We supply robotics laboratories and student robot-football teams at technical universities.
They ask for a full-size two-legged humanoid robot on which students can study walking and handling, and which they can repair themselves.

1. We expect to sell 30 a year. A small machining and assembly shop will build them, with three-axis machines and two fitters. There is no money for moulds or dies.
2. Parts, material and labour should come to about 60,000 euros a robot.
3. It should stand 1.6 m tall, within 0.1 m, and weigh 45 kg with its battery. Two people lift it by hand, so it needs places to grip.
4. Our control software expects 41 driven axes: six in each leg, seven in each arm, six in each hand, two in the neck and one in the waist.
5. Each hand must carry 3 kg, also with the arm held straight out. Reach from shoulder to fingertip must be at least 650 mm.
6. It must walk on level indoor floors, stand on one bent leg, and squat and rise with both hands loaded.
7. It must run on 48 V from its own battery, and work for 30 minutes on a charge.
8. A bystander at the robot and a supervisor across the room must each be able to stop it. The arms must then hold their load, and the robot must get time to lower itself before its power goes.
9. It carries its own computers, about 60 W in all, and sees depth ahead of it.
10. Students must be able to see and reach the drives and electronics of the legs without taking a leg off. The thighs still need protection from knocks.

---

**What the joints must carry**

I start with the weight, because every leg load follows from it. My first estimate for 41 axes, battery and computers is 51.5 kg, above the 45 kg asked. I size the legs for the estimate plus 6 kg of load.

On one leg, the hip must hold up the body and the other leg. The hips are 190 mm apart. With 38.5 kg at 95 mm and a 9.5 kg leg at 190 mm, the roll moment is (38.5 × 0.095 + 9.5 × 0.19) × 9.81 = 54 N m. The bent knee carries about 54 kg some 0.12 m off its axis, or 64 N m. Rising from a squat, each knee takes half of 57.5 kg at about 0.24 m, or 68 N m.

In the arm, 3 kg at the palm is 610 mm from the shoulder: 18 N m. The arm itself adds about 12, so the shoulder needs 30. The elbow needs about 15 and the wrist 4.2. The arm's share in these is an estimate until one is weighed.

**Legs that push, arms that turn**

Strain-wave gears could drive every joint. A flat size 20 gear allows a mean torque of 34 N m, half of what the knee needs. Most of the ten leg axes would want a larger gear, and the price aim speaks against that. A ball screw gives the force directly. A frameless motor of 0.9 N m on a 5 mm lead pushes 2π × 0.9 × 0.9 / 0.005, about 1,000 N, and 2,500 N at its peak. I use ten of these actuators, with one set of turned parts. Only the knee's screw and clevis differ: a 3 mm lead gives 1,700 N, and the driver stops at 3,000 N.

At hip and ankle, one actuator for each axis is the obvious layout. At the hip's 45 mm lever a single rod gives 45 N m, which is short of 54. Two rods side by side, each on a small universal joint, pitch the leg when they move together and roll it when they move apart. Both then serve both axes: 2,000 N × 45 mm is 90 N m in roll, upright.

The price is a dead point. The roll lever falls to 24 mm at a hip pitch of −60° and to nothing at −90°, where the rods lie along the roll axis. At −60° the rated roll torque is 48 N m, so standing on one leg there already draws on the peak. Beyond −70° the robot may only squat or sit on both feet, whose ankles hold the legs' roll.

For the knee I first consider a plain crank. With 94 mm of stroke over 128° its radius is 94 / (2 sin 64°) = 52 mm, and 23 mm of lever is left at each end. A rocker and coupler give 21 mm straight, 50 mm at 80° and 30 mm shut. I accept the extra pins, because the shut end is where rising begins.

The arms need up to 230° of travel, which suits rotary modules. I keep to two sizes. Seven large ones drive waist, hip yaw, shoulder pitch and shoulder roll: 0.5 N m × 100 × 0.7 is 35, and the gear allows 34. Six small ones of 18 N m drive upper-arm yaw, elbow and forearm roll. Wrists and neck use bought servos; the wrist's gives 4.6 N m. Each hand has six worm-geared drives. Four fingers share 3 kg, so a finger carries 7.4 N; 30 mm from its knuckle that is 0.22 N m, against 0.25 rated.

**Metal where the load runs**

The pelvis is one 22 mm plate of 6061, milled on both sides. Each leg hangs on its own crossed-roller bearing in that plate, so the yaw gear carries torque only. At the rods' peak, 5,000 N × 45 mm is 225 N m. On the bearing's 65 mm pitch circle that counts as 2 × 225 / 0.065 = 6.9 kN, and the body's weight adds about 0.2 kN, against 21 kN static. The plate's ends are closed loops, 39 × 86 mm inside, for the hands that lift.

Thigh frames, shin beams, yokes and crosses are milled from 7075 on three axes. Each fork is bored or reamed in line. The steel shaft that carries a pair of rod ends is loaded 6 mm outside its shoulder: 2,500 × 6 / 50 mm³ is 300 MPa in its 8 mm journal, so it is hardened 42CrMo4. Module housings are turned, with stator and bearing seats in one chucking.

At 30 a year, without moulds, the covers are printed. Most are nylon, sintered and painted. The chest's front and the foot covers are PETG. One upper-arm shell fits four places, and so does one wrist shell. The legs stay open: driver boards stand on trays outside the frames, and a four-piece nylon cage guards each thigh. The rods and the knee's rocker can crush a hand that reaches in, so clear covers that unscrew must guard them wherever the joints' travel leaves room, which has to be worked out. The gaps that must stay open at hip, knee and ankle need stickers, 18 mm wide, that warn of crushed hands and aren't in the model yet: on the cage's front strap below the hip and above the knee, and on both sides of the toe cover. The knee's rocker and the ankle's rods move at the back of the leg, so the same sticker must also go on the cage's rear strap and on the back of the heel cover. Hands stay off the legs until the robot is at rest and switched off.

**Power, stopping and cables**

The battery is 48 V, 14 Ah. The computers draw 60 W. A fan moving about 7 l/s carries 8.4 W for each kelvin, so their heat alone warms the air by about 7 K.

A stop button on the back and a radio receiver open the same latched circuit. The robot gets 1.2 s to crouch, then the contactor drops. Each rotary module has a spring-applied brake of 0.35 N m, which is 35 N m behind the gear. The leg actuators have none. A resistor loads their motors, which slows the legs as they sink but does not hold them. The robot can topple onto someone as it sinks, so the torso frame needs eyes for an overhead line, only a little slack, that catches it whenever it is on its feet; the laboratory then needs a travelling gantry. The line is let out for squats only while nobody stands where the robot could fall, and its way past the head and raised arms and the frame's strength at the jerk have still to be worked out. None of the changes I call for in this text is in the model that follows yet, and all of them hold up its release.

The arm's harness runs through the hollow module shafts. A 6.5 mm trunk passes the waist's 8.1 mm bore and is unplugged behind the pelvis. Three cores a pole share 20 A, about 7 A each.

**Putting it together**

Modules and actuators are built on the bench. The waist goes on the pelvis first. Then one leg at a time is hung from it: yaw module, hip bearing, thigh, shin and foot. The cage's hoop is slipped over the thigh from below before the shin goes on; the cage's other pieces are screwed on last. The upper body is built aside and lowered onto the waist, where twelve radial M3 screws hold it; they also let it off again. The leads to the chest's back lie in loops, so that shell can be drawn 150 mm away before anything is unplugged.

**Check against the brief**

- Volume and shop: none of our own pieces needs a mould or more than three axes. Whether two fitters can build 30 a year is to be tested.
- Cost: not costed. A priced parts list with labour must show before release whether it comes to about 60,000 euros. The common actuator, two module sizes, repeated shells and bought servos serve it.
- Height: met. The crown is at 1,565 mm with knees bent as it stands and 1,635 mm with straight legs; the antennas reach 1,648 mm.
- Mass: missed, at an estimated 51.5 kg, or 26 kg for each lifter. The grips are there: two chest handles and two pelvis loops. A parts list by weight must show where 6.5 kg can come out, plus whatever the leg covers, the eyes and the wrist brakes add, and the stresses in the thinned parts must be worked out again. Until then a third person must help to lift.
- Axes: met, 41.
- Payload: to be tested. By calculation the shoulder needs 30 of its 34 N m, the elbow 15 of 18 and the wrist 4.2 of 4.6. The margins at shoulder and wrist are thin, since the arm's own weight is an estimate. The finger drives stay within their rating only if the load lies no more than 34 mm from the knuckles. An arm must be weighed and these sums redone, and if real loads lie further out, the fingers need stronger drives.
- Reach: met, 240 + 245 + 156 + 83 = 724 mm.
- Walking and one-leg stance: to be tested. The knee has 71 N m rated at 42° of bend, against 64. The yokes may see about 280 MPa at peak force, an estimate; their stress and fatigue life must be worked out before release.
- Squat and rise: to be tested. The knee has 85 N m rated at 80° but 51 when shut, so the deepest part needs peak force: 68 / 0.030 is about 2,270 N, of 3,000. How long the motor can give that without overheating has to be worked out first.
- Supply: 48 V is met. At 20 A the charge lasts 14 / 20 h, or 42 minutes; to be tested.
- Stopping: both stops are provided. Whether 1.2 s is enough to crouch from any pose is to be tested. Shoulder and elbow hold by calculation, with 35 N m against 30 and 15, but the wrist has no brake and sags under load, so that part is missed. It needs a servo with a spring-applied brake on both axes, each holding more than 4.2 N m. The wrist's fork has hardly any room for a longer servo and must be drawn anew round it, and the added weight and length take from the margins at shoulder and elbow. The finger drives lose their power too. It isn't shown that their worm gears then keep the grip: the supplier must be asked, and a loaded hand tried.
- Computers and depth vision: met, with 35 + 25 = 60 W of computers and a stereo depth camera in the head. The chin meets the chest near 50° of downward pitch.
- Access: open until the clear covers are drawn, for they are unscrewed first. At the shins a board then comes off with four screws and its plugs. On the thighs the work is done through the cage, whose hoop stays on while the shin is in place, and is to be tried. How well the cage stands knocks is to be tested too.

design.py (build123d, millimetres) builds the pieces and their assembly, and ends with product, the parts list, where each made piece names the folder of its shop programs. Its other words: bodies: what moves as one, the first standing still; joins: how the copies of a body hold; joints: a tree, each at 0 in the pose drawn; stops: copies that meet at the end of a range; loops: pins that close a linkage; couples: gears, screws, belts and cables; cables: drawn only; order: each copy with the way it comes from, and how far; show: about six seconds of the product at work; yearly: how many are made in a year; spec: the ratings, loads, sizes and flows of such a product; drives: what moves each axis; tools: tool points with their payload; balances: it walks, flies, swims or balances. Part 1 of 6:

FILE: design.py
"""Full-size biped humanoid, open build: 41 driven axes, ball-screw legs, strain-wave arms and waist."""

import math
from bisect import bisect
from collections import ChainMap, defaultdict
from contextlib import contextmanager
from functools import cache
from itertools import accumulate
from types import SimpleNamespace as Sizes

from build123d import *


RIGHT, LEFT = -1, 1
SIDES = {RIGHT: "right", LEFT: "left"}
CLEAR = {2: 2.4, 2.5: 2.9, 3: 3.4, 4: 4.5, 5: 5.5, 6: 6.6}  # ISO 273 clearance holes
SINK = {2.5: 5, 3: 6, 4: 8, 5: 9.5, 6: 11}  # counterbores for ISO 4762 heads
PITCH = {2: 0.4, 2.5: 0.45, 3: 0.5, 4: 0.7, 5: 0.8, 6: 1, 8: 1.25}
DOWEL_SLOT = 0.6  # of two dowels, the second stands in a slot that is so much longer than wide
CABLE_SLOT, LEAD_IN, SLIP, RUN, PRESS, BOND, SEAM = 5.5, 0.4, 0.02, 0.04, 0.02, 0.06, 0.3
COUNTERSINK = Sizes(d=6.72, depth=1.86)  # ISO 10642, M3
TAPPER = Sizes(clear=2.6, pilot=1.7, head=4.8, boss=7, mouth=4)  # round a 2.2 self-tapping screw

WAIST_POSE = 8
LEG_POSE = {RIGHT: Sizes(yaw=-10, roll=5.5, pitch=-27.5), LEFT: Sizes(yaw=31, roll=11, pitch=-4)}
ARM_POSE = {RIGHT: Sizes(pitch=5, roll=3.5, yaw=4, elbow=33, twist=-18, flex=-17, wave=2, finger=6, swing=100),
            LEFT: Sizes(pitch=12, roll=3, yaw=13, elbow=41, twist=3, flex=5, wave=0, finger=6, swing=50)}
THUMB_POSE = 50
# Each range holds with the other axes at 0; the controller keeps the paired rods within their stroke and the links off each other.
# The chin meets the chest near 50. The hip's roll lever falls from 45 upright to 24 at a pitch of -60, 13 at -75 and 7 at -83, and to nothing at -90,
# where the rods lie along the roll axis. Beyond -70 the robot only squats or sits, on both feet, whose ankles then hold the legs' roll.
RANGES = {"waist": (-60, 60), "neck yaw": (-90, 90), "neck pitch": (-30, 50),
          "shoulder pitch": (-170, 60), "shoulder roll": (-10, 130), "arm yaw": (-90, 90), "elbow": (0, 125),
          "forearm roll": (-90, 90), "wrist pitch": (-45, 45), "wrist yaw": (-45, 45),
          "finger": (0, 90), "thumb swing": (10, 100), "thumb bend": (0, 90),
          "hip yaw": (-20, 45), "hip roll": (-30, 45), "hip pitch": (-90, 30), "knee": (0, 128),
          "ankle pitch": (-45, 51), "ankle roll": (-25, 25)}

# Rotary modules. z = 0 is the mounting face, and the output looks along +z. Both sizes share one stack
LARGE = Sizes(name="Large", r=36.5, bore=29, room=29, bolts=32.5, hub=22, race=25, cup=25.5, gap=18.5, out=17, screw=4, rated=34, peak=57)
SMALL = Sizes(name="Small", r=30, bore=23.5, room=22.5, bolts=26, hub=17.5, race=21, cup=21.5, gap=16, out=13, screw=3, rated=18, peak=37)
# Rated is the motor's torque at 70% efficiency, within the flat gear's mean torque of 34 and 27 N m; peak is the gear's repeated peak.
STACK = Sizes(hub=9, plate=5, spigot=1.5, cup=-8, teeth=-16, housing=-22, bearing=-23, wall=-28, stator=(-40.5, -28.5), magnets=(-39, -29),
              collar=-39.5, shield=-43, brake=-45, cap=-49.5, wheel=-58, shaft=-58.8, board=-61, floor=-66.5, end=-68)
ROTOR = Sizes(journal=7.5, collar=9, bore=5.5, seat=12, lip=10.5, width=5, flat=7, spigot=6.5)  # runs in two 6802 bearings
SHAFT_SEAL = Sizes(r=6.35, width=2.4, grip=0.04)  # 3/8 x 1/2 inch, its jacket oversize by the grip; keeps the gear's grease from the brake and the code wheel
CABLE_TUBE = Sizes(stock=11.112, wall=1.5, r=4.75 + PRESS, seat=4.75, top=6, end=-62.5)  # turned from 7/16 inch tube
TUBE_BORE = CABLE_TUBE.stock / 2 - CABLE_TUBE.wall
# The brake holds 35 N m behind the gear, and the gear's own friction adds to it. It pulls in with 10 W and is held open with 1 W.
BRAKE = Sizes(r=20, bore=9, bolts=17, length=14, magnet=8.5, armature=2.5, disc=14, lining=1.6, air=0.1, window=12.3)
LEAD_WAY = Sizes(y=-21.1, length=7, width=3.4, wall=0.8, wire=1.5)  # the motor's leads pass outside the brake
DRIVER = Sizes(r=21.5, socket=(16.3, 2.6), phases=[(x, -13) for x in (-5.15, 2.55, 10.25)], notch=(-21.5, 4))  # as seen from the cap
DOWEL = Sizes(d=4, length=16, out=3.5, hole=5.5)  # clocks a hub to the gear and to the next link
CAP = Sizes(dowels=(10, 170), dowel=3, opening=43, notch=(24, 4.5))
GEAR_RATIO, HUB_PILOT, BOARD = 100, 8, 1.6
FRONT_OWN, FRONT_MOUNT = (90, 210, 330), (10, 50, 130, 170, 250, 290)
REAR_OWN, REAR_MOUNT = (30, 150, 270), (70, 110, 190, 230, 310, 350)
OUTPUT, HIP_OUTPUT = (30, 90, 150, 210, 270, 330), (-25, 0, 25, 155, 180, 205)

# Linear actuator. z = 0 is the middle of its rod end, and the rod leaves along +z
RAM = Sizes(tail=30, flange=35, can=38, screws=42.5, pocket=43, chamber=45, spigot=47, stator=(51, 87), wall=88, thrust=91, tube=112, nip=0.4, foot=120, nose=250, end=255,
            tail_r=20, neck=62, neck_r=26, can_r=28, band_r=30, band=(77, 87), set_screws=70, stator_r=24, rotor=(12, 14.5), tube_r=22, bore_r=14, thrust_r=16, bolts=24.5, flats=(132, 238),
            relief=(7.5, 22, 19))
BALL_SCREW = Sizes(r=5, lead=5, knee_lead=3, journal=4, stub=3, tail=65, thread=73, locknut=80, nut_r=10, nut=24, nut_thread=10, end=243)
CARRIER = Sizes(r=13.8, length=34, home=116, key=6, key_floor=11.5, waist=11.4, lands=(12, 6))
GUIDE = Sizes(flat=17, width=28, thick=3, ends=(128, 238), slot=(124, 242), screws=(138, 183, 203, 223), row=9, grooves=(-3.5, 3.5), groove=(2.4, 0.6))
ROD_R, ROD_THREAD, BUMPER, STROKE, RAM_SHORTEST = 7, 10, 2, 94, 285
ROD_BUSH = Sizes(r=8, span=(RAM.nose - 4, RAM.end - 2.5))
ROD_END = Sizes(r=12, width=9, ball=8, ball_width=12, shank=42)  # ISO 12240-4, 8 mm, male
EAR = Sizes(r=9, gap=7.2, outer=12, root=12, base=28)
SPIDER = Sizes(half=7, offset=18, bush=5, head=11, flange=1, flange_r=7.5, lining=9.5, play=0.05)  # its flanged bushes take the rod's thrust along the yoke's pin
YOKE_EAR = Sizes(r=8, gap=SPIDER.head + SPIDER.flange + SPIDER.play, outer=18)
PIN = Sizes(r=4, head=6, head_height=2, groove=3, clip=0.7, tip=1.5, play=0.1)

# Leg pivots: flanged plain bushes in the fork, and an axle that is pinned in the middle member
FORK = Sizes(outer=18, gap=12.5, middle=12, r=17, seat=12, bore=14, axle=6, flange=1, flange_r=10, head=9, end_float=0.25, pin=4, cross=34, cutter=125, sensor=((-7, 17), (7, 17)))
ROLL_FORK = Sizes(outer=24, gap=13, r=16, fillet=2.286)  # thick cheeks, for the rods' thrust runs along the roll axle when the joint is bent

# Pelvis and waist
HIP_X, HIP_Z = 95, 922
PELVIS = Sizes(half=199, depth=58, bottom=968, top=990, seat=989, corner=42, loop=(145, 184), loop_half=43, round=5, pocket=((30, 62), (33, 49)))
HIP_BEARING = Sizes(bore=25, r=40, width=13, top=980.5, shoulder=28, pilot=28.5, lip=37, nip=0.2, bolts=43.5, retainer=4)  # crossed rollers, 50 x 80 x 13
WAIST = Sizes(r=49, bore=38, face=1044, foot=6, bolts=45.5, flute=7.5, flute_at=48.5, disc=10, collar=44, screws_z=1058, top=1072, base_bolts=30, dowel=6, dowels=43.5, dowel_depth=7)
PELVIS_BOARD = Sizes(length=100, width=44, z=997, standoff=6, holes=((-22, -17), (22, -17)))  # behind the waist
PELVIS_PORTS = {"trunk": (Pos(0, 15) * Rot(0, 0, 90), 4), "right leg": (Pos(-43, -2) * Rot(0, 0, 180), 3), "left leg": (Pos(43, -2), 3)}  # place, and columns of ways
WAIST_PORT = (0, -16)
HIP_YOKE = Sizes(under=24, top=34, web=24, root=21, shoulder=19, rod_x=45, rod_y=-31, rod_z=16, ear_root=12, ear_shoulder=21, relief=2.5, relief_z=14)
ANKLE_YOKE = Sizes(under=17, top=23, web=13.5, root=ROLL_FORK.r, shoulder=12, rod_x=36, rod_y=-44, rod_z=-10, neck=-2.5, floor=0.5, heel=(-69, 4.5), toe=-4, window=(-56, -33, 7),
                   screws=((-24, 16), (24, 16), (-22, -56), (22, -56)), dowels=((-20, -36), (20, -36)), dowel=6)

# Legs. Points are (y, z) from the link's upper pivot
THIGH, SHANK, THIGH_WEB, SHIN_WEB, THIGH_ROOT, SHIN_ROOT, SHIN_FORK = 468, 422, 8, 15, 26, 24, -190
ROD_SHAFT = Sizes(r=8, boss=12, eye=14, flange=10, ball_x=45, thread=6, washer=1.6, end=57, press=0.04)  # a heavy press in H7, which stays tight in a warm aluminium link
# The hip's anchor is set back so far that its rods keep a lever for pitch through the whole range
HIP_ANCHOR, KNEE_ANCHOR, ANKLE_ANCHOR = (-28, -316), (118, -14), (80, -108)
# The knee's lever is 21 straight, 38 and 42 as it stands, 50 at 80 degrees and 30 shut; one leg's stance takes 64 N m, and rising from a squat with the load 68
ROCKER_PIVOT, ROCKER, COUPLER, KNEE_LEVER, COUPLER_BENDS = (-44, -363), 109, 149, (-3, -53.5), ((51, -1.5), (107, -7))
ROD_PAIR, KNEE_ROD = (2000, 5000), (1700, 3000)  # newtons, rated and peak
LEVERS = {"hip roll": (40, 44), "hip pitch": (41, 32), "knee": (42, 38), "ankle pitch": (44, 44), "ankle roll": (35, 35)}  # right and left
THIGH_RAIL = ((-52, -36), (-80, -118), (-87, -198), (-86, -287), (-63, -385))
CAGE_SCREWS = {"spine": ((6, -55, -50), (6, -55, -62), (5, -78, -124), (5, -86, -198), (5, -85, -277)), "guard": ((8, -79, -306),), "loop": ((5, -63, -373),)}  # pairs, on the frame's flats
CREST = Sizes(top=-44.5, tongue=22, thick=2.6, tip=-25)  # the tongue is set back to pass under the hip's yoke
LAPS = Sizes(hoop=(70, 56, -242), root=(72, -228), loop=(54, -11, -394), seam=-386, thick=7)  # the screwed joints in the cage's sides
CAGE_WALL, CAGE_RIB, CAGE_JOINT, TAIL_JOINT, SADDLE_TILT, TAIL_SCREWS = 4, 2.5, -292, 66, 14, ((0, 60), (0, 90))
CAGE_ROWS = [(-445, -50, 50, -42, 50, 2, 10), (-415, -58, 58, -58, 70, 2, 10), (-373, -68, 68, -73, 88, 2.1, 5), (-308, -81, 81, -91, 110, 2.3, -5),
             (-250, -82, 82, -97, 130, 2.4, -5), (-190, -81, 81, -96, 150, 2.4, -5), (-124, -80, 80, -89, 160, 2.4, -5), (-70, -78, 78, -80, 160, 2.8, -5),
             (40, -72, 72, -46, 146, 2.8, -5)]
TRAY = Sizes(width=52, length=104, leg=20, plate=2.5, post=5, legs=((-21, -20), (-21, 20)), posts=((-21, -47), (21, -47), (-21, 47), (21, 47)))
LEG_PORTS = {"bus in": (19, 31), "bus out": (19, 14), "motor": (19, -26), "motor encoder": (-20, 6), "joint encoder": (-20, -18)}
PLUG = Sizes(behind=6, ahead=18, height=10, pitch=4.2, rim=0.7, rows=(-7, -12.5), peg=0.3)  # Mini-Fit Plus
MOTOR_PLUG = Sizes(behind=7.9, ahead=18, height=12.6, pitch=5.7, rim=0.4, rows=(-8.95, -14.45), peg=-1.65)  # Mega-Fit, which no bus lead fits
SENSOR_PLUG = Sizes(length=14, width=4.5, height=8)  # JST PH with 6 ways
THIGH_TRAYS, SHIN_TRAYS = ((1, 38, -86), (1, 33, -244), (-1, 33, -244)), ((1, 10, -104), (-1, 10, -104))  # side, y, z
FOOT = Sizes(half=53, toe=-138, heel=156, sole=3, plate=11, wall=3, corner=14, blend=3, toe_end=-12, heel_start=18, height=34, instep=56,
             side_screws=(-60, -30, 36, 66), toe_screws=(-28, 0, 28), top_screws=((-26, -78), (26, -78), (0, -74), (0, -50)))
ANKLE_Z = FOOT.plate + ANKLE_YOKE.top

# Torso
SHOULDER = Vector(223, 3, 1305)
FRAME = Sizes(front=-45, back=51, sheet=4.76, plate=8, base_half=54, shelf=1106, deck=1326, shoulder=132, side_screws=(1272, 1300), row=(-44, 44),
              side_pins=(1281, 1308), pins=(-34, 34), pin=4)
BATTERY = Sizes(half=65, height=150, ears=((-74, 1181), (74, 1181)))
BATTERY_PLUGS = {"Switch plug": ((57, 1205), (6, 4.5)), "Charging plug": ((36, 1205), (10.2, 5.2))}  # place and section; JST PH with 2 ways, and XT30
BATTERY_PLUG = Sizes(sunk=6, out=6)
CHEST_ROWS = [(1064, -66, 66, -76, 68, 2.7, 8), (1075, -84, 84, -92, 78, 2.7, 8), (1100, -104, 104, -106, 88, 2.7, 8), (1140, -125, 125, -119, 97, 2.7, 8),
              (1190, -144, 144, -126, 106, (2.8, 2.7), 8), (1245, -156, 156, -128, 111, (2.9, 2.7), 8), (1290, -159, 159, -121, 110, (3.1, 2.9), 8),
              (1325, -158, 158, -99, 101, 3.5, 8), (1347, -153, 153, -68, 80, 3.8, 8), (1358, -140, 140, -34, 50, 4, 8)]
CHEST_FLANK = [(82, 1060), (118, 1135, 200), (149, 1240, 250), (149, 1370)]  # (x, z) of the flat sides
COLLAR_ROWS = [(-150, -50, 50, 1262, 1420, 2.4, 1340), (-120, -64, 64, 1284, 1420, 2.8, 1345), (-92, -74, 74, 1309, 1420, 3.6, 1350), (-68, -79, 79, 1328, 1420, 4, 1360),
               (-46, -82, 82, 1337, 1420, 3.2, 1370), (30, -82, 82, 1337, 1420, 2.5, 1372), (120, -82, 82, 1337, 1420, 2.5, 1372)]
CHEST_WALL, ARM_WINDOW = 3, (84, 64)
CHEST_SCREWS = [(s * x, z) for s in SIDES for x, z in ((61, 1160), (61, 1142), (61, 1123), (61, FRAME.deck))]
BACK_SCREWS = [(s * x, z) for s in SIDES for x, z in ((84, 1140), (100, 1300))]
HANDLE = Sizes(x=70, z=1230, span=104, foot=-116, rise=49, thick=15, grip=12.5, width=21, bend=25, inside=12, edge=6, seat=35, post=14.287 / 2)  # leaves 30 for the fingers
POWER_BOARD = Sizes(length=176, width=56, z=1292, standoff=6, peg_row=23.4, holes=((-60, -23), (60, -23), (-60, 23), (60, 23)))
POWER_PORTS = {"right arm": (-47, 28), "contactor": (-29, 28), "battery": (-11, 28), "legs": (7, 28), "converter": (27, 28), "left arm": (47, 28),
               "coil": (-48, -28), "12 V in": (-30, -28), "servos": (-12, -28), "computers": (22, -28), "resistor": (76, -28)}
POWER_SOCKETS = {"fan": (4, -23), "stop": (46, -23), "radio": (-76, -23)}  # upright
POWER_PEGS = {**dict.fromkeys(("coil", "servos", "computers"), (0,)), **dict.fromkeys(("right arm", "left arm"), (-2.35, 2.35))}  # Micro-Fit 3.0
FAN = Sizes(size=60, thick=15, at=(-32, 1205), seat=92, holes=((-25, -25), (25, 25)), duct=62, bore=58, slot=4.5, slots=[6.5 * k for k in range(-4, 5)])
STOP = Sizes(at=(52, 1228), seat=102, hole=22.3)  # IEC 60947-5-1 panel hole
PANEL = Sizes(seat=97, hole=16.2)  # IEC 60947-5-1 panel holes
PANEL_UNITS = {"Power switch": (52, 1180), "Charging socket": (22, 1180), "Start button": (18, 1228)}
INLET = Sizes(slots=range(-40, 41, 8), half=2.75, y=(-78, -54))  # under the chest
COMPUTER, VISION, CONVERTER, CONTACTOR, IMU, RESISTOR, RADIO = (0, 1228), (88, 1226), (-86, 1230), (-82, 1152), (0, 1135), (82, 1146), (0, 1089)  # (x, z) on the front plate

# Neck and head. The head's sizes are from the neck's pitch axis
NECK = Vector(0, -22, 1364)
SERVO = Sizes(half=16.75, nose=13.75, tail=44.75, face=22, horn=3.5, horn_r=13, horn_bolts=10, mounts=((-13, 20), (13, 20), (-13, 40), (13, 40)), front=((-12, -9), (12, -9), (-12, 9), (12, 9)))
BRIDGE = Sizes(half=11, z=32, thick=6, screws=(-6, 6))
NECK_SHEET, HEAD_DECK, HEAD_PLATE, LENS_X, LENS_Z = 2.28, 78, 6, 56, 99
HEAD_ROWS = [(31, -28, 28, -68, -40, 2.4, -54), (38, -50, 50, -80, -22, 2.3, -48), (51, -73, 73, -87, 14, (2.3, 2.4), -34), (62, -86, 86, -90, 62, (2.3, 2.7), -18), (82, -98, 98, -93, 88, (2.3, 3), -8),
             (110, -104, 104, -94, 97, (2.3, 3.2), -7), (142, -100, 100, -89, 92, (2.3, 3.1), -7), (168, -85, 85, -75, 77, (2.3, 2.8), -5),
             (189, -60, 60, -51, 53, 2.4, -2), (201, -26, 26, -21, 22, 2.2, 0)]
HEAD = Sizes(wall=2.5, seam_y=-13, seam_z=121, visor_y=-44, visor_top=146, eye=27, eye_floor=-64, ear_z=101, ear_x=98, brow_mouths=((3.1, -100), (3.1, -80)),
             visor_screws=((-32, 40), (32, 40), (-76, 68), (76, 68)), jaw_screws=((-76, -25), (76, -25)), back_screws=((-30, 81), (30, 81)),
             crown_screw=(-33, 127), brow=((-41, -81), (41, -81)), plate_back=60, frame_screws=((14, -7), (14, 7)), flange=7, camera_screws=((-40, -42), (40, -42)))

# Arms. The elbow's axis lies ahead of the arm's, so that the forearm folds up to it
UPPER_ARM, ARM_SEAM, ELBOW_AHEAD, FOREARM, FOREARM_SEAM = 240, 184, 7, 245, 146
ARM = Sizes(top=56, waist=53, bottom=44, wall=2.2, plate=34, ring=8, plate_half=22, ring_half=32, ring_screws=17, shell_screws=11,
            seam_screws=((20, 46), (45, -64), (38, -170)), seam_mouths=((16.5, 155), (22.5, 90), (18, 90)), side_screws=((45, -21, 15), (44, -21, -72), (36.5, -21, -165)))
SHOULDER_CAP = Sizes(r=50, inner=40, flat=25, outer=59, tab=27, tab_end=-71, screws=26, angles=(0, 80, -80), tab_screws=((-65, -16), (-65, 16)))
SHOULDER_BRACKET = Sizes(web=(-69, -61), half=23, reach=52, disc=31, hollow=11, hollow_at=-26)
ELBOW = Sizes(r=44, half=27, face=22, top=44, under=36, outer=54, flat=24, lower=((-11, -35), (11, -35)), upper=((-11, 9), (11, 9)), lip=-37)
FOREARM_ROWS = [(-FOREARM_SEAM, -37, 37, -30, 44, 2.6, 7), (-110, -40, 40, -32, 46, 2.6, 7), (-70, -44, 44, -34, 47, 2.7, 7), (-35, -47, 47, -35, 42, 2.8, 4), (0, -48, 48, -33, 33, 2.8, 0)]
FOREARM_FOOT, FOREARM_SCREWS, FOREARM_SEAMS = 70, (-3, 17), ((-27.5, -80), (-26.5, -134), (40.5, -134), (41, -56))
FOREARM_MOUTHS = ((22, -90), (12, -90), (13.5, 90), (19.5, 90))
FOREARM_SIDE, FOREARM_DOME = ((38.5, 0, -94), (37.5, 0, -116)), ((45.5, 20, 27), (45.5, -16, -30), (45.5, 22, -26))  # seats of sunk screws
WRIST_ROWS = [(-24, -33, 33, -27, 27, 3.4, 0), (10, -36, 36, -31, 31, 3.2, 0), (55, -37, 37, -35, 35, 2.8, 0), (FOREARM - FOREARM_SEAM - 1, -37, 37, -37, 37, 2.6, 0)]
WRIST = Sizes(x=21.5, y=28.5, z=29, motor=47, horn=3.5, leg=5, leg_half=15, root=52, tip=21, base=5, cheek=8.5, cheek_r=22, floor=-42, sole=-54, bolts=15, shell_screws=((0, 34), (0, 62)),
              seam_screw=(30, 87), scoop=(62, 46, 36), brick=(33, 23, 9), brick_z=66.5, cuff=32)
HORN_PLATE = Sizes(half=17, top=17, foot=-32, thick=4.5, sunk=2.5, dowel=2.5, screws=((-12, 0), (12, 0)))  # in each cheek of the hand's fork

# Hands. The left palm looks along -x; a finger hangs along -z from its knuckle
PALM_ROWS = [(-147, -11, 13, -44, 44, 6, 0), (-120, -12, 16, -44, 44, 5.5, 0), (-92, -15, 18, -39, 39, 3.6, 0), (-72, -19, 20, -26, 26, 2.4, 0), (WRIST.sole, -22, 22, -22, 22, 2, 0)]
KNUCKLES, KNUCKLE_Z, PALM_SPLIT, PALM_SEAM, PAD_TOP, PAD_SCREWS = (-30, -10, 10, 30), -156, -6, -138, -100, ((-20, -108), (20, -108))
DIGITS = ("index", "middle", "ring", "little")
FINGER_DRIVE = Sizes(half=6, back=10, side=5, length=40, hub=4, square=4, groove=(20, 23), groove_depth=1.5)  # the worm lies behind its wheel
THUMB_BEND = Sizes(half=7, back=12, side=5, length=40, hub=4)
GRIP = Sizes(thick=2, tip=(10, 16), tip_face=-4.5, tip_end=5, palm=(66, 28), palm_z=-127.5, sunk=1.5, thumb=(11, -36))  # rubber where the hand touches its load
HAND_SOCKET = Sizes(x=17, z=-66, d=8, length=7)
FINGER = Sizes(r=7, half=7.5, tongue=4, first=36, stub=13, tip=47, link=1.21, anchor=(4.5, -2), lever=(-4, -3.3), pin=1.5, stud=1, bite=0.1, relief=3.9)
ANCHOR = Sizes(near=9.2, thick=3.04, eye=3, root=9, back=4, hook=(8, 24), top=30, play=0.1)  # a metal plate for each finger's link, from the knuckle
# The thumb's points are (y, z) from a joint, and its pads look along +y. Two crossed links curl its outer joints as it closes; it is straight when wide open.
THUMB = Sizes(at=(-8, -24, -84), reach=21, r=8, half=9, gap=(-5.3, 6.8), tongue=(-5, 6.5), body=58, middle=23, tip=29, ear=6.5, neck=4.7, eye=2.2, sleeve=(-17.5, -8.5),
              anchors=((-5, 1.2), (-2.9, -3.1)), levers=((7.8, -1.8), (6, 0.5)))
THUMB_ROWS = [(9 - THUMB.body, -10, 10, -11, 11.5, 3, 0), (-39, -12, 12, -15, 12.5, 3, 0), (-25, -13, 13, -16, 13.5, 2.8, 0), (-11, -11, 11, -15, 10, 3, 0)]


# ---------------------------------------------------------------- sketches, holes and lofts

CUT, KEEP = Mode.SUBTRACT, Mode.INTERSECT
DOWN, UP = (Align.CENTER, Align.CENTER, Align.MAX), (Align.CENTER, Align.CENTER, Align.MIN)
FRONT = Plane(origin=(0, 0, 0), x_dir=(1, 0, 0), z_dir=(0, -1, 0))  # sketches in (x, z)
SIDE = Plane.YZ  # sketches in (y, z)
UPRIGHT = Plane(origin=(0, 0, 0), x_dir=(0, 0, 1), z_dir=(0, 1, 0))  # rows of (z, x0, x1, y0, y1)
LENGTHWISE = Plane(origin=(0, 0, 0), x_dir=(0, 1, 0), z_dir=(0, 0, 1))  # rows of (y, x0, x1, z0, z1)
FACING = {"+X": Rot(0, 90, 0), "-X": Rot(0, -90, 0), "+Y": Rot(-90, 0, 0), "-Y": Rot(90, 0, 0), "+Z": Rot(0, 0, 0), "-Z": Rot(180, 0, 0)}


def polar(r, angles, centre=(0, 0)):
    return [(centre[0] + r * math.cos(math.radians(a)), centre[1] + r * math.sin(math.radians(a))) for a in angles]


def shifted(spots, by):
    return [(u + by[0], v + by[1]) for u, v in spots]


def on(face, level, spots=((0, 0),)):
    """Places on a face that looks along +X, -Y and so on; spots hold the two other coordinates."""
    k = "XYZ".index(face[1])
    return [Pos(*spot[:k], level, *spot[k:]) * FACING[face] for spot in spots]


def raised(seats, by):
    return [seat * Pos(0, 0, by) for seat in seats]


def outline(corners, plane=Plane.XY):
    """A sketch through corners (u, v), or (u, v, radius) where they are rounded."""
    with BuildSketch(plane) as sketch:
        with BuildLine():
            Polyline(*[c[:2] for c in corners], close=True)
        make_face()
        for u, v, radius in (c for c in corners if len(c) > 2):
            fillet(sketch.vertices().sort_by_distance((u, v, 0))[0], radius)
    return sketch.sketch


def oblong(u0, u1, v0, v1, radius, plane=Plane.XY):
    return outline([(u0, v0, radius), (u1, v0, radius), (u1, v1, radius), (u0, v1, radius)], plane)


def wrapped(circles, plane=Plane.XY):
    """A sketch that runs anticlockwise round circles (u, v, radius); a negative radius is a hollow."""
    pairs = list(zip(circles, circles[1:] + circles[:1]))
    normals = [math.degrees(math.atan2(b[1] - a[1], b[0] - a[0]) - math.acos((a[2] - b[2]) / math.dist(a[:2], b[:2]))) for a, b in pairs]
    with BuildSketch(plane) as sketch:
        with BuildLine():
            for (a, b), before, after in zip(pairs, normals[-1:] + normals, normals):
                turn = (after - before) % 360 if a[2] > 0 else -((before - after) % 360)
                if a[2]:
                    ThreePointArc(*polar(a[2], (before, before + turn / 2, after), a))
                Line(*polar(a[2], [after], a), *polar(b[2], [after], b))
        make_face()
    return sketch.sketch


def profile(corners):
    """Half the section of a round piece, through (r, z), or (r, z, chamfer)."""
    points = []
    for before, corner, after in zip(corners[-1:] + corners, corners, corners[1:] + corners[:1]):
        here = Vector(corner[:2])
        points += [here + (Vector(other[:2]) - here).normalized() * corner[2] for other in (before, after)] if len(corner) > 2 else [here]
    return outline([(p.X, p.Y) for p in points], FRONT)


def ring(inner, outer, z0, z1):
    return profile([(inner, z0), (outer, z0), (outer, z1), (inner, z1)])


def block(x, y, z, mode=Mode.ADD):
    """A box between the bounds x, y and z."""
    with Locations((sum(x) / 2, sum(y) / 2, sum(z) / 2)):
        Box(abs(x[1] - x[0]), abs(y[1] - y[0]), abs(z[1] - z[0]), mode=mode)


def bosses(places, d, height):
    with Locations(*places):
        Cylinder(d / 2, height, align=UP)


def holes(places, d, depth, lead_in=0):
    with Locations(*places):
        Cylinder(d / 2, depth, align=DOWN, mode=CUT)
        if lead_in:
            Cone(d / 2, d / 2 + lead_in, lead_in, align=DOWN, mode=CUT)


def dowel_seats(places, d, depth):
    """A hole that locates and a slot that only clocks, for two dowels that lie along x."""
    hole, slot = places
    holes([hole], d, depth)
    with BuildSketch(slot, mode=Mode.PRIVATE) as sketch:
        SlotCenterToCenter(DOWEL_SLOT, d)
    extrude(sketch.sketch, amount=-depth, mode=CUT)


def screw_holes(places, size, depth, sunk=0):
    holes(places, CLEAR[size], depth)
    if sunk:
        holes(places, SINK[size], sunk)


def wells(places, d, height=150):
    """The way for a screw and its driver, outward from the seat of its head."""
    with Locations(*places):
        Cylinder(d / 2, height, align=UP, mode=CUT)


def section(x, y0, y1, z0, z1, n, mid):
    """The outline across X at x, widest at mid. n: 2 an ellipse, 3 full, 6 nearly square; (above, below)."""
    y, half, edges = (y0 + y1) / 2, (y1 - y0) / 2, []
    for high, power in zip((z1 - mid, z0 - mid), n):
        turns = [k * math.pi / 400 for k in range(401)]
        rise = [abs(math.sin(t)) ** (2 / power) if 0 < k < 400 else 0 for k, t in enumerate(turns)]
        fine = [Vector(x, y + half * math.copysign(abs(math.cos(t)) ** (2 / power), math.cos(t)), mid + high * r) for t, r in zip(turns, rise)]
        run = [0, *accumulate((b - a).length for a, b in zip(fine, fine[1:]))]
        spots = [(bisect(run, s := run[-1] * k / 12) - 1, s) for k in range(1, 12)]
        points = [fine[0], *(fine[i] + (fine[i + 1] - fine[i]) * ((s - run[i]) / (run[i + 1] - run[i])) for i, s in spots), fine[-1]]
        ways = [Vector(0, 0, way * high).normalized() * (run[-1] / 12) for way in (1, -1)]
        edges.append(Edge.make_spline(points, ways, parameters=list(range(13)), scale=False))
    return Wire(edges)


def evened(rows, count):
    """Rows at even steps, on curves that pass through the given ones and never overshoot them."""
    flat = [(*r[:5], *(r[5] if isinstance(r[5], tuple) else (r[5], r[5])), r[6]) for r in rows]
    steps = [math.hypot(b[0] - a[0], max(abs(v - u) for u, v in zip(a[1:5], b[1:5]))) for a, b in zip(flat, flat[1:])]
    rates = [[(v - u) / h for u, v in zip(a, b)] for a, b, h in zip(flat, flat[1:], steps)]
    slopes = [rates[0], *([2 * p * q / (p + q) if p * q > 0 else 0 for p, q in zip(a, b)] for a, b in zip(rates, rates[1:])), rates[-1]]
    out = []
    for i in range(count):
        s, k = i * sum(steps) / (count - 1), 0
        while k < len(steps) - 1 and s > steps[k]:
            s, k = s - steps[k], k + 1
        t, h = s / steps[k], steps[k]
        r = [(1 + 2 * t) * (1 - t) ** 2 * a + t * (1 - t) ** 2 * h * p + t * t * (3 - 2 * t) * b + t * t * (t - 1) * h * q
             for a, b, p, q in zip(flat[k], flat[k + 1], slopes[k], slopes[k + 1])]
        out.append((*r[:5], (r[5], r[6]), r[7]))
    return out


@cache
def lofted(rows, wall, ends, at):
    first, last = rows[0][0], rows[-1][0]
    start, end = (first + wall * ends[0], last - wall * ends[1])
    rows = [(start + (r[0] - first) * (end - start) / (last - first), r[1] + wall, r[2] - wall, r[3] + wall, r[4] - wall, *r[5:]) for r in rows]
    plane = LENGTHWISE if at == "y" else UPRIGHT
    return Solid.make_loft([plane * section(*r) for r in evened(rows, 2 * len(rows))])


def skin(rows, wall=0, ends=(1, 1), along="z"):
    """A smooth body through rows. With a wall: the room inside it, closed (1) or open (-1) at each end."""
    return lofted(tuple(rows), wall, ends, along)


def meeting(a, ra, b, rb, hand):
    """The point that lies ra from a and rb from b, to the left (1) or right (-1) of the line from a to b."""
    d = math.dist(a, b)
    angle = math.atan2(b[1] - a[1], b[0] - a[0]) + hand * math.acos((ra * ra + d * d - rb * rb) / (2 * ra * d))
    return polar(ra, [math.degrees(angle)], a)[0]


def bearing_of(a, b):
    return math.degrees(math.atan2(b[1] - a[1], b[0] - a[0]))


def turned_by(point, angle, shift=(0, 0)):
    return polar(math.hypot(*point), [bearing_of((0, 0), point) + angle], shift)[0]


# ---------------------------------------------------------------- standard parts

def make_screw(kind, d, length):
    """ISO 4762 cap screw, ISO 7380 button head, or a pan-head tapping screw."""
    r = d / 2
    head, high = {"ISO4762": ({2: 3.8, 2.5: 4.5, 3: 5.5, 4: 7, 5: 8.5, 6: 10}.get(d), d),
                  "ISO7380": ({2.5: 4.7, 3: 5.7, 4: 7.6, 5: 9.5, 6: 10.5}.get(d), 0.55 * d), "TAPPING": (1.9 * d, 0.83 * d)}[kind]
    crown = [(head / 2, high)] if kind == "ISO4762" else [(head / 2, 0.3 * high), (0.28 * head, high)]
    tip = [(0.1 * d, -length), (r, 0.8 * d - length)] if kind == "TAPPING" else [(r, -length)]
    with BuildPart() as screw:
        revolve(profile([(0, -length), *tip, (r, 0), (head / 2, 0), *crown, (0, high)]))
        with BuildSketch(Plane.XY.offset(high)):
            RegularPolygon((0.46 if kind == "ISO4762" else 0.35) * d, 6)
        extrude(amount=-high / 2, mode=CUT)
    return screw.part


def make_countersunk_screw(length):
    """ISO 10642, M3."""
    with BuildPart() as screw:
        revolve(profile([(0, -length), (1.5, -length), (1.5, -COUNTERSINK.depth), (COUNTERSINK.d / 2, 0), (0, 0)]))
        with BuildSketch():
            RegularPolygon(1, 6, major_radius=False)
        extrude(amount=-1.3, mode=CUT)
    return screw.part


def make_set_screw(d, length):
    with BuildPart() as screw:
        revolve(profile([(0, -length), (d / 2, -length, 0.15 * d), (d / 2, 0), (0, 0)]))
        with BuildSketch():
            RegularPolygon(d / 4, 6, major_radius=False)
        extrude(amount=-length / 2, mode=CUT)
    return screw.part


def make_dowel(d, length):
    with BuildPart() as pin:
        revolve(profile([(0, 0), (d / 2, 0, 0.1 * d), (d / 2, length, 0.1 * d), (0, length)]))
    return pin.part


def make_spring_pin(length):
    """ISO 8752, 4 mm, as it sits in its hole; z = 0 is its middle."""
    with BuildPart() as pin:
        revolve(profile([(1.2, -length / 2), (2, -length / 2, LEAD_IN), (2, length / 2, LEAD_IN), (1.2, length / 2)]))
    return pin.part


def make_nut(d, flats, height):
    with BuildPart() as nut:
        with BuildSketch():
            RegularPolygon(flats / 2, 6, major_radius=False)
            Circle(d / 2, mode=CUT)
        extrude(amount=height)
    return nut.part


def make_ring(inner, outer, z0, z1):
    """A plain ring: washer, shim, bush, seal, bearing ring or magnet."""
    with BuildPart() as part:
        revolve(ring(inner, outer, z0, z1))
    return part.part


def make_clip():
    """DIN 6799 E-clip for a groove of 6."""
    with BuildPart() as clip:
        revolve(ring(PIN.groove, PIN.head, 0, PIN.clip))
        block((0, PIN.head), (-2.63, 2.63), (0, PIN.clip), CUT)
    return clip.part


# ---------------------------------------------------------------- rotary modules

def make_module_housing(m):
    """Holds the stator and the front rotor bearing; the gear unit and the shield are bolted to its ends."""
    front, rear, nose, seat = STACK.housing, STACK.shield, STACK.housing + STACK.spigot, ROTOR.seat - PRESS / 4
    with BuildPart() as housing:
        revolve(profile([(ROTOR.lip, front), (ROTOR.lip, STACK.bearing), (seat, STACK.bearing), (seat, STACK.wall, LEAD_IN), (m.bore, STACK.wall),
                         (m.bore, rear, LEAD_IN), (m.r, rear, LEAD_IN), (m.r, front, LEAD_IN), (m.bore - SLIP, front), (m.bore - SLIP, nose, LEAD_IN),
                         (m.bore - STACK.spigot, nose), (m.bore - STACK.spigot, front)]))
        holes(on("+Z", front, polar(m.bolts, FRONT_OWN + FRONT_MOUNT)), 3, 11)
        holes(on("-Z", rear, polar(m.bolts, REAR_OWN + REAR_MOUNT)), 3, 11)
    return housing.part


def lead_way(inset, z):
    w = LEAD_WAY
    with BuildSketch(Plane.XY.offset(z)) as slot:
        with Locations((0, w.y)):
            SlotOverall(w.length - 2 * inset, w.width - 2 * inset)
    return slot.sketch


def make_module_shield(m):
    """Carries the rear rotor bearing, and the brake in a pilot behind it; the brake's back takes the bearing's wave washer."""
    front, rear, pilot, nose = STACK.shield, STACK.cap, m.bore - SLIP, STACK.shield + STACK.spigot
    seat, rim, boss, step = BRAKE.r + SLIP, m.room - STACK.spigot, ROTOR.seat + STACK.spigot, STACK.brake - STACK.spigot
    with BuildPart() as shield:
        revolve(profile([(ROTOR.seat, STACK.brake), (seat, STACK.brake), (seat, step, LEAD_IN), (rim, step), (rim, rear - STACK.spigot), (m.room - SLIP, rear - STACK.spigot, LEAD_IN),
                         (m.room - SLIP, rear), (m.r, rear, LEAD_IN), (m.r, front, LEAD_IN), (pilot, front), (pilot, nose, LEAD_IN), (boss, nose), (boss, STACK.collar),
                         (ROTOR.seat, STACK.collar, LEAD_IN)]))
        screw_holes(on("+Z", front, polar(m.bolts, REAR_OWN + REAR_MOUNT)), 3, front - rear)
        holes(on("+Z", nose, polar(BRAKE.bolts, REAR_OWN)), 2.5, nose - STACK.brake)
        extrude(lead_way(0, nose), amount=rear - STACK.spigot - nose, mode=CUT)
    return shield.part


def make_lead_sleeve():
    nose = STACK.shield + STACK.spigot
    with BuildPart() as sleeve:
        extrude(lead_way(SLIP, nose), amount=STACK.brake - nose)
        extrude(lead_way(LEAD_WAY.wall, nose), amount=STACK.brake - nose, mode=CUT)
    return sleeve.part


DRIVER_SEAT = Pos(0, 0, STACK.board) * Rot(0, 180, 0)
DRIVER_PLUG = DRIVER_SEAT * Pos(*DRIVER.socket, BOARD)
CAP_DOWELS = on("-Z", STACK.end, polar(SMALL.bolts, CAP.dowels))


def make_module_cap(m):
    """The driver's plug stands in its window. A small module is held by its cap, on two dowels, and the elbow's cable lies in the notch of its rim."""
    x, y, _ = DRIVER_PLUG.position
    across, along = SENSOR_PLUG.width / 2 + 1, SENSOR_PLUG.length / 2 + 1
    with BuildPart() as cap:
        revolve(profile([(HUB_PILOT, STACK.end, LEAD_IN), (m.r, STACK.end, 0.8), (m.r, STACK.cap, LEAD_IN), (m.room, STACK.cap, LEAD_IN), (m.room, STACK.floor),
                         (HUB_PILOT, STACK.floor, LEAD_IN)]))
        screw_holes(on("-Z", STACK.end, polar(m.bolts, REAR_OWN)), 3, STACK.cap - STACK.end, sunk=3)
        screw_holes(on("-Z", STACK.end, polar(m.bolts, REAR_MOUNT)), 3, STACK.cap - STACK.end)
        extrude(oblong(x - across, x + across, y - along, y + along, 2.5, Plane.XY.offset(STACK.end)), amount=STACK.floor - STACK.end, mode=CUT)
        if m is SMALL:
            dowel_seats(CAP_DOWELS, CAP.dowel, DOWEL.hole)
            extrude(oblong(-CABLE_SLOT / 2, CABLE_SLOT / 2, CAP.notch[0], m.r + 5, 2.5, Plane.XY.offset(STACK.end)), amount=CAP.notch[1], mode=CUT)
    return cap.part


BRAKE_FACE = STACK.brake - BRAKE.magnet
BRAKE_DISC = BRAKE_FACE - BRAKE.armature - BRAKE.air
SHAFT_FLATS, SEAL_FLOOR = (STACK.wheel, BRAKE_DISC + 1), STACK.teeth - SHAFT_SEAL.width


def make_rotor_shaft():
    """Its nose holds the seal that runs on the cable tube, and its tail the code wheel."""
    r = ROTOR.journal + PRESS / 4
    with BuildPart() as shaft:
        revolve(profile([(ROTOR.bore, STACK.shaft), (ROTOR.spigot, STACK.shaft, 0.2), (ROTOR.spigot, STACK.wheel), (r, STACK.wheel, 0.3), (r, STACK.collar), (ROTOR.collar, STACK.collar, LEAD_IN),
                         (ROTOR.collar, STACK.wall, LEAD_IN), (r, STACK.wall), (r, STACK.teeth, 0.3), (SHAFT_SEAL.r, STACK.teeth, 0.3), (SHAFT_SEAL.r, SEAL_FLOOR), (ROTOR.bore, SEAL_FLOOR)]))
        for s in SIDES:  # the brake's disc slides on two flats
            block((s * ROTOR.flat, s * ROTOR.collar), (-r, r), SHAFT_FLATS, CUT)
    return shaft.part


def make_rotor_bearing(outer):
    """One ring of a 6802; the ball row is drawn as a band on the inner ring."""
    row = ring(8.9, 10 + 0.05 * outer, 1.5 - 0.05 * outer, 3.5 + 0.05 * outer)
    with BuildPart() as race:
        revolve(ring(9, ROTOR.seat, 0, ROTOR.width) if outer else ring(ROTOR.journal, 8.95, 0, ROTOR.width))
        revolve(row, mode=CUT if outer else Mode.ADD)
    return race.part


def make_output_hub(m):
    """Stands between the gear's output and the next link, piloted in both; the cable tube is pressed into it."""
    pilot, bore, top = HUB_PILOT - SLIP, CABLE_TUBE.seat, STACK.hub
    with BuildPart() as hub:
        revolve(profile([(bore, -3, LEAD_IN), (pilot, -3, LEAD_IN), (pilot, 0), (m.hub, 0, LEAD_IN), (m.hub, top, LEAD_IN), (pilot, top), (pilot, top + 2, LEAD_IN),
                         (bore, top + 2, LEAD_IN)]))
        screw_holes(on("+Z", top, polar(m.out, OUTPUT)), m.screw, top)
        holes(on("+Z", top, [(m.out, 0)]), DOWEL.d, top)
    return hub.part


HIP_HUB = PELVIS.seat - HIP_Z - HIP_YOKE.top
HIP_SHOULDER = PELVIS.seat - HIP_BEARING.top
HIP_COLLAR = HIP_SHOULDER + HIP_BEARING.width
HIP_HUB_END = HIP_HUB - HIP_BEARING.nip
HIP_WAY = Sizes(half=4, start=CABLE_TUBE.top + 2, reach=19)


def make_hip_hub():
    """The long hub of a hip. Its shoulder stands on the leg's own bearing, and a slot lets the harness out to the rear under it."""
    b, pilot, bore, seat, end, way = HIP_BEARING, HUB_PILOT - SLIP, CABLE_TUBE.seat, HIP_BEARING.bore - SLIP / 4, HIP_HUB_END, HIP_WAY
    with BuildPart() as hub:
        revolve(profile([(bore, -3, LEAD_IN), (pilot, -3, LEAD_IN), (pilot, 0), (LARGE.hub, 0, LEAD_IN), (LARGE.hub, 4), (b.shoulder, 4, LEAD_IN), (b.shoulder, HIP_SHOULDER),
                         (seat, HIP_SHOULDER), (seat, HIP_COLLAR - b.nip, LEAD_IN), (LARGE.hub - SLIP, HIP_COLLAR - b.nip), (LARGE.hub - SLIP, end, LEAD_IN),
                         (pilot, end), (pilot, HIP_HUB + 2, LEAD_IN), (bore, HIP_HUB + 2, LEAD_IN)]))
        screw_holes(on("+Z", end, polar(LARGE.out, HIP_OUTPUT)), LARGE.screw, end)
        holes(on("+Z", end, [(0, LARGE.out)]), DOWEL.d, end)
        extrude(oblong(-way.half, way.half, -way.reach, way.half, 3.5, Plane.XY.offset(way.start)), amount=HIP_HUB, mode=CUT)
        block((-way.half, way.half), (-b.shoulder, 0), (HIP_COLLAR - b.nip, HIP_HUB + 2), CUT)
    return hub.part


def make_hip_collar():
    """The yoke's screws draw it against the inner ring of the leg's bearing."""
    with BuildPart() as collar:
        revolve(profile([(LARGE.hub, HIP_COLLAR, LEAD_IN), (HIP_BEARING.shoulder, HIP_COLLAR, LEAD_IN), (HIP_BEARING.shoulder, HIP_HUB, LEAD_IN), (LARGE.hub, HIP_HUB, LEAD_IN)]))
        block((-HIP_WAY.half, HIP_WAY.half), (-HIP_BEARING.shoulder, 0), (HIP_COLLAR + 2, HIP_HUB), CUT)
    return collar.part


def make_hip_flange():
    """Stands in the place of an output bearing, which a hip's module has not: it centres the gear in the pelvis plate, and holds the lip seal."""
    m, pilot, nose, tail = LARGE, HIP_BEARING.pilot - SLIP / 2, 3, STACK.cup - STACK.spigot
    with BuildPart() as flange:
        revolve(profile([(m.cup + 1, tail), (m.bore - SLIP / 2, tail, LEAD_IN), (m.bore - SLIP / 2, STACK.cup), (m.r, STACK.cup, LEAD_IN), (m.r, 0, LEAD_IN), (pilot, 0), (pilot, nose, LEAD_IN),
                         (m.hub + 2.5, nose, LEAD_IN), (m.hub + 2.5, 0.5), (m.hub + 1, 0.5), (m.hub + 1, -1.5), (m.cup + 1, -1.5)]))
        screw_holes(on("+Z", 0, polar(m.bolts, FRONT_OWN)), 3, -STACK.cup, sunk=3)
        screw_holes(on("+Z", 0, polar(m.bolts, FRONT_MOUNT)), 3, -STACK.cup)
    return flange.part


def make_cable_tube():
    """Hard anodised, for the shaft's seal runs on it; a chamfer leads its end through the seal."""
    t = CABLE_TUBE
    with BuildPart() as tube:
        revolve(profile([(TUBE_BORE, t.end), (t.r, t.end, LEAD_IN), (t.r, t.top), (TUBE_BORE, t.top)]))
    return tube.part


def make_output_bearing_outer(m):
    lip = m.hub + 2.5
    with BuildPart() as race:
        revolve(profile([(m.race + 0.05, STACK.cup), (m.r, STACK.cup, LEAD_IN), (m.r, 0, LEAD_IN), (m.hub + 4 - SLIP, 0), (m.hub + 4 - SLIP, 3, LEAD_IN), (lip, 3), (lip, 0.5),
                         (m.hub + 0.05, 0.5), (m.hub + 0.05, -1.45), (m.race + 0.05, -1.45)]))
        screw_holes(on("+Z", 0, polar(m.bolts, FRONT_OWN)), 3, -STACK.cup, sunk=3)
        screw_holes(on("+Z", 0, polar(m.bolts, FRONT_MOUNT)), 3, -STACK.cup)
    return race.part


def output_threads(m):
    return on("+Z", 0, polar(m.out, range(30, 360, 30)))


def make_output_bearing_inner(m):
    with BuildPart() as race:
        revolve(profile([(HUB_PILOT, STACK.cup), (m.race, STACK.cup), (m.race, -1.5), (m.hub, -1.5), (m.hub, 0), (HUB_PILOT, 0)]))
        holes(output_threads(m), m.screw, -STACK.cup)
        holes(on("+Z", 0, [(m.out, 0)]), DOWEL.d, DOWEL.hole)
    return race.part


def make_circular_spline(m):
    seat = STACK.housing + STACK.spigot + 0.2
    with BuildPart() as spline:
        revolve(profile([(m.bore, STACK.housing), (m.r, STACK.housing, LEAD_IN), (m.r, STACK.cup, LEAD_IN), (m.cup + 1, STACK.cup), (m.cup + 1, STACK.teeth + 1),
                         (m.cup + 0.1, STACK.teeth + 1), (m.cup + 0.1, seat), (m.bore, seat)]))
        screw_holes(on("+Z", STACK.cup, polar(m.bolts, FRONT_OWN + FRONT_MOUNT)), 3, STACK.cup - STACK.housing)
    return spline.part


def make_hip_circular_spline():
    """A pilot in each face centres the motor and the flange."""
    with BuildPart() as spline:
        add(make_circular_spline(LARGE))
        holes(on("+Z", STACK.cup), 2 * LARGE.bore, STACK.spigot + 0.2)
    return spline.part


def make_flexspline(m):
    rim = STACK.housing + 1
    with BuildPart() as cup:
        revolve(profile([(ROTOR.bore, STACK.cup), (m.cup, STACK.cup, 1), (m.cup, rim), (m.cup - 0.8, rim), (m.cup - 0.8, STACK.cup - 1.5), (ROTOR.bore, STACK.cup - 1.5)]))
    return cup.part


def make_wave_generator(m):
    return make_ring(ROTOR.journal + SLIP, m.cup - 0.85, STACK.housing + 1, STACK.teeth)


HIP_THREADS = on("+Z", 0, polar(LARGE.out, [angle - 90 for angle in HIP_OUTPUT]))

def make_hip_flexspline():
    """Its boss is screwed to the hip's hub, so that the leg's own bearing alone guides it; the cup's floor takes up the length's tolerances."""
    m = LARGE
    with BuildPart() as cup:
        add(make_flexspline(m))
        revolve(ring(HUB_PILOT, m.hub - 1, STACK.cup, 0))
        holes(HIP_THREADS, m.screw, -STACK.cup)
        holes(on("+Z", 0, [(m.out, 0)]), DOWEL.d, DOWEL.hole)
    return cup.part


BRAKE_POSTS = on("-Z", STACK.board, polar(BRAKE.bolts, FRONT_OWN))
BRAKE_SCREWS = on("-Z", BRAKE_FACE, polar(BRAKE.bolts, REAR_OWN))


def make_brake():
    """Spring-applied: the magnet with its whole coil, then the three-lobed armature and counter-plate with the disc between them. Three posts carry the driver."""
    b, rear = BRAKE, STACK.brake - BRAKE.length
    with BuildPart() as brake:
        revolve(ring(b.bore, b.r, rear, STACK.brake))
        for angle in REAR_OWN:
            with Locations(Rot(0, 0, angle)):
                block((b.disc + 0.3, b.r), (-b.r, b.r), (rear, BRAKE_FACE), CUT)
        revolve(ring(0, b.disc + 0.7, BRAKE_DISC - b.lining - b.air, BRAKE_DISC + b.air), mode=CUT)
        holes(on("-Z", rear), 2 * b.window, BRAKE_DISC - rear)
        bosses(raised(BRAKE_POSTS, STACK.board - rear), 5, rear - STACK.board)
        holes(BRAKE_POSTS, 2.5, 5)
        screw_holes(BRAKE_SCREWS, 2.5, b.magnet)
    return brake.part


def make_brake_disc():
    """Lined on both faces; it floats on the shaft's flats."""
    with BuildPart() as disc:
        with BuildSketch(Plane.XY.offset(BRAKE_DISC)):
            Circle(BRAKE.disc)
            with BuildSketch(mode=CUT):
                Circle(ROTOR.journal + RUN)
                Rectangle(2 * (ROTOR.flat + RUN), 2 * BRAKE.disc, mode=KEEP)
        extrude(amount=-BRAKE.lining)
    return disc.part


def make_code_wheel():
    """The motor's encoder reads it by light, so the joint's magnet ring is the only one near the driver."""
    return make_ring(ROTOR.spigot + BOND / 2, BRAKE.window - 0.5, STACK.shaft, STACK.wheel)


def make_joint_driver():
    with BuildPart() as board:
        revolve(ring(ROTOR.bore, DRIVER.r, 0, BOARD))
        holes(on("+Z", BOARD, polar(BRAKE.bolts, FRONT_OWN)), 2.7, BOARD)
        holes(on("+Z", BOARD, [DRIVER.notch]), 3.6, BOARD)  # the brake's lead
    return board.part


# ---------------------------------------------------------------- linear actuators

RAM_BOLTS = polar(RAM.bolts, (45, 135, 225, 315))
GUIDE_SCREWS = [(s * GUIDE.row, z) for s in SIDES for z in GUIDE.screws]
ROD_START = CARRIER.home + BALL_SCREW.nut
ROD_LENGTH = RAM_SHORTEST - EAR.base + ROD_THREAD - ROD_START
RAM_LEAD = polar(14.5, [60])[0]  # where the leads leave the tail
TAIL_ANGLES, STATOR_ANGLES = (0, 90, 180, 270), (45, 135, 225, 315)
CAN_TOP, MAGNET_Z = RAM.tube - RAM.nip, RAM.chamber + 1


def radial(r, z, angles):
    return [Rot(0, 0, a) * on("+X", r, [(0, z)])[0] for a in angles]


def make_ram_tail():
    """Takes the rod end and closes the motor; a pocket centres the encoder."""
    pilot = RAM.stator_r - SLIP
    with BuildPart() as tail:
        revolve(profile([(4, RAM.tail), (RAM.tail_r, RAM.tail, 1), (RAM.tail_r, RAM.flange), (RAM.neck_r, RAM.flange, 1), (RAM.neck_r, RAM.can, LEAD_IN), (pilot, RAM.can),
                         (pilot, RAM.spigot, LEAD_IN), (20, RAM.spigot), (20, RAM.chamber), (10.05, RAM.chamber), (10.05, RAM.pocket), (4, RAM.pocket)]))
        holes(radial(RAM.stator_r, RAM.screws, TAIL_ANGLES), 3, 8)
        holes(on("+Z", RAM.chamber, [RAM_LEAD]), 7, RAM.chamber - RAM.tail)
    return tail.part


def make_ram_can():
    """Countersunk screws hold its tail without play, and set screws secure the bonded stator. It ends short of the tube, whose spigot so clamps the thrust bearing."""
    low, high = RAM.band
    with BuildPart() as can:
        revolve(profile([(RAM.stator_r, RAM.can, LEAD_IN), (RAM.neck_r, RAM.can, LEAD_IN), (RAM.neck_r, RAM.neck), (RAM.can_r, RAM.neck, LEAD_IN),
                         (RAM.can_r, low - 2), (RAM.band_r, low), (RAM.band_r, high), (RAM.can_r, high + 2),
                         (RAM.can_r, CAN_TOP, LEAD_IN), (RAM.thrust_r, CAN_TOP, LEAD_IN), (RAM.thrust_r, RAM.thrust), (13, RAM.thrust), (13, RAM.wall), (RAM.stator_r, RAM.wall)]))
        holes(on("+Z", CAN_TOP, RAM_BOLTS), 3, 10)
        d, r, depth = RAM.relief  # lightening holes under the tube's flange
        holes(on("+Z", CAN_TOP, polar(r, [a + s * 15 for a in TAIL_ANGLES for s in SIDES])), d, depth)
        holes(radial(RAM.neck_r, RAM.screws, TAIL_ANGLES), CLEAR[3], 3, (COUNTERSINK.d - CLEAR[3]) / 2)
        holes(radial(RAM.can_r, RAM.set_screws, STATOR_ANGLES), 3, 5)
    return can.part


def make_ram_tube():
    """Guides the nut carrier; its spigot clamps the thrust bearing, and the guide's key passes its slot."""
    pilot, floor = RAM.thrust_r - SLIP, CARRIER.home - BUMPER
    with BuildPart() as tube:
        revolve(profile([(8, RAM.tube), (12, RAM.tube), (12, RAM.tube - 1), (pilot, RAM.tube - 1, 0.3), (pilot, RAM.tube), (RAM.can_r, RAM.tube, LEAD_IN), (RAM.can_r, RAM.foot, 1), (RAM.tube_r - 1, RAM.foot),
                         (RAM.tube_r - 1, RAM.nose, 1), (RAM.bore_r, RAM.nose, LEAD_IN), (RAM.bore_r, floor), (8, floor)]))
        screw_holes(on("+Z", RAM.foot, RAM_BOLTS), 3, RAM.foot - RAM.tube)
        block((-RAM.tube_r, RAM.tube_r), (-RAM.tube_r, -GUIDE.flat), (GUIDE.slot[0], RAM.nose), CUT)
        for quarter in (90, 180, 270):
            with Locations(Rot(0, 0, quarter)):
                block((-RAM.tube_r, RAM.tube_r), (-RAM.tube_r, -GUIDE.flat), RAM.flats, CUT)
        extrude(oblong(-CARRIER.key / 2 - 0.2, CARRIER.key / 2 + 0.2, GUIDE.ends[0], GUIDE.ends[1], 3, FRONT), amount=RAM.tube_r, mode=CUT)
        holes(on("-Y", -GUIDE.flat, GUIDE_SCREWS), 3, 8)
        holes(on("+Z", RAM.nose, NOSE_SCREWS), 2.5, 9)
    return tube.part


NOSE_SCREWS = polar(17.5, (90, 210, 330))


def make_ram_guide():
    """Covers the tube's slot; its key keeps the rod from turning."""
    under, key = -GUIDE.flat, CARRIER.key / 2 - 0.1
    with BuildPart() as guide:
        extrude(oblong(-GUIDE.width / 2, GUIDE.width / 2, GUIDE.ends[0] - 3, GUIDE.ends[1] + 3, 3, FRONT.offset(-under)), amount=GUIDE.thick)
        extrude(oblong(-key, key, GUIDE.ends[0] + 0.5, GUIDE.ends[1] - 0.5, 2.8, FRONT.offset(-under)), amount=under + CARRIER.key_floor + 0.2)
        screw_holes(on("-Y", under - GUIDE.thick, GUIDE_SCREWS), 3, GUIDE.thick)
        width, depth = GUIDE.groove
        for x in GUIDE.grooves:
            block((x - width / 2, x + width / 2), (under - GUIDE.thick, under - GUIDE.thick + depth), (GUIDE.ends[0] - 3, GUIDE.ends[1] + 3), CUT)
    return guide.part


def make_ram_nose():
    """Holds the rod's bush and wiper, and backs the front bumper against the screw's full thrust."""
    pilot, (inner, outer), bore = RAM.bore_r - SLIP, ROD_BUSH.span, ROD_BUSH.r
    with BuildPart() as nose:
        revolve(profile([(bore, inner, LEAD_IN), (pilot, inner, LEAD_IN), (pilot, RAM.nose), (RAM.tube_r - 1, RAM.nose), (RAM.tube_r - 1, RAM.end, 0.5), (10, RAM.end, 0.3),
                         (10, outer), (bore, outer)]))
        screw_holes(on("+Z", RAM.end, NOSE_SCREWS), 2.5, RAM.end - RAM.nose, sunk=2.5)
    return nose.part


def make_ball_screw():
    s, collar = BALL_SCREW, RAM.tube - 1
    with BuildPart() as screw:
        revolve(profile([(0, s.tail), (s.stub, s.tail, LEAD_IN), (s.stub, s.thread), (s.journal, s.thread, LEAD_IN), (s.journal, collar), (6, collar), (6, collar + 3),
                         (s.r, collar + 3), (s.r, s.end, 0.5), (0, s.end)]))
    return screw.part


def make_ball_nut():
    body, neck = BALL_SCREW.nut_r - 0.6, CARRIER.home + BALL_SCREW.nut_thread
    with BuildPart() as nut:
        revolve(profile([(BALL_SCREW.r + 0.05, CARRIER.home), (BALL_SCREW.nut_r, CARRIER.home), (BALL_SCREW.nut_r, neck), (body, neck), (body, ROD_START), (BALL_SCREW.r + 0.05, ROD_START)]))
    return nut.part


def make_rotor_sleeve():
    """Carries the magnet ring and is bonded on the screw's journal; the locknut in its hollow clamps it against the thrust bearing."""
    bore, r, low, high = BALL_SCREW.journal + SLIP, RAM.rotor[0], RAM.stator[0] + 3, RAM.stator[1] - 3
    with BuildPart() as sleeve:
        revolve(profile([(r - 2, low, 0.3), (r, low, LEAD_IN), (r, high), (r + 1, high), (r + 1, high + 1.5), (7, high + 1.5), (7, RAM.thrust, 0.3), (bore, RAM.thrust, 0.3),
                         (bore, BALL_SCREW.locknut), (r - 2, BALL_SCREW.locknut)]))
    return sleeve.part
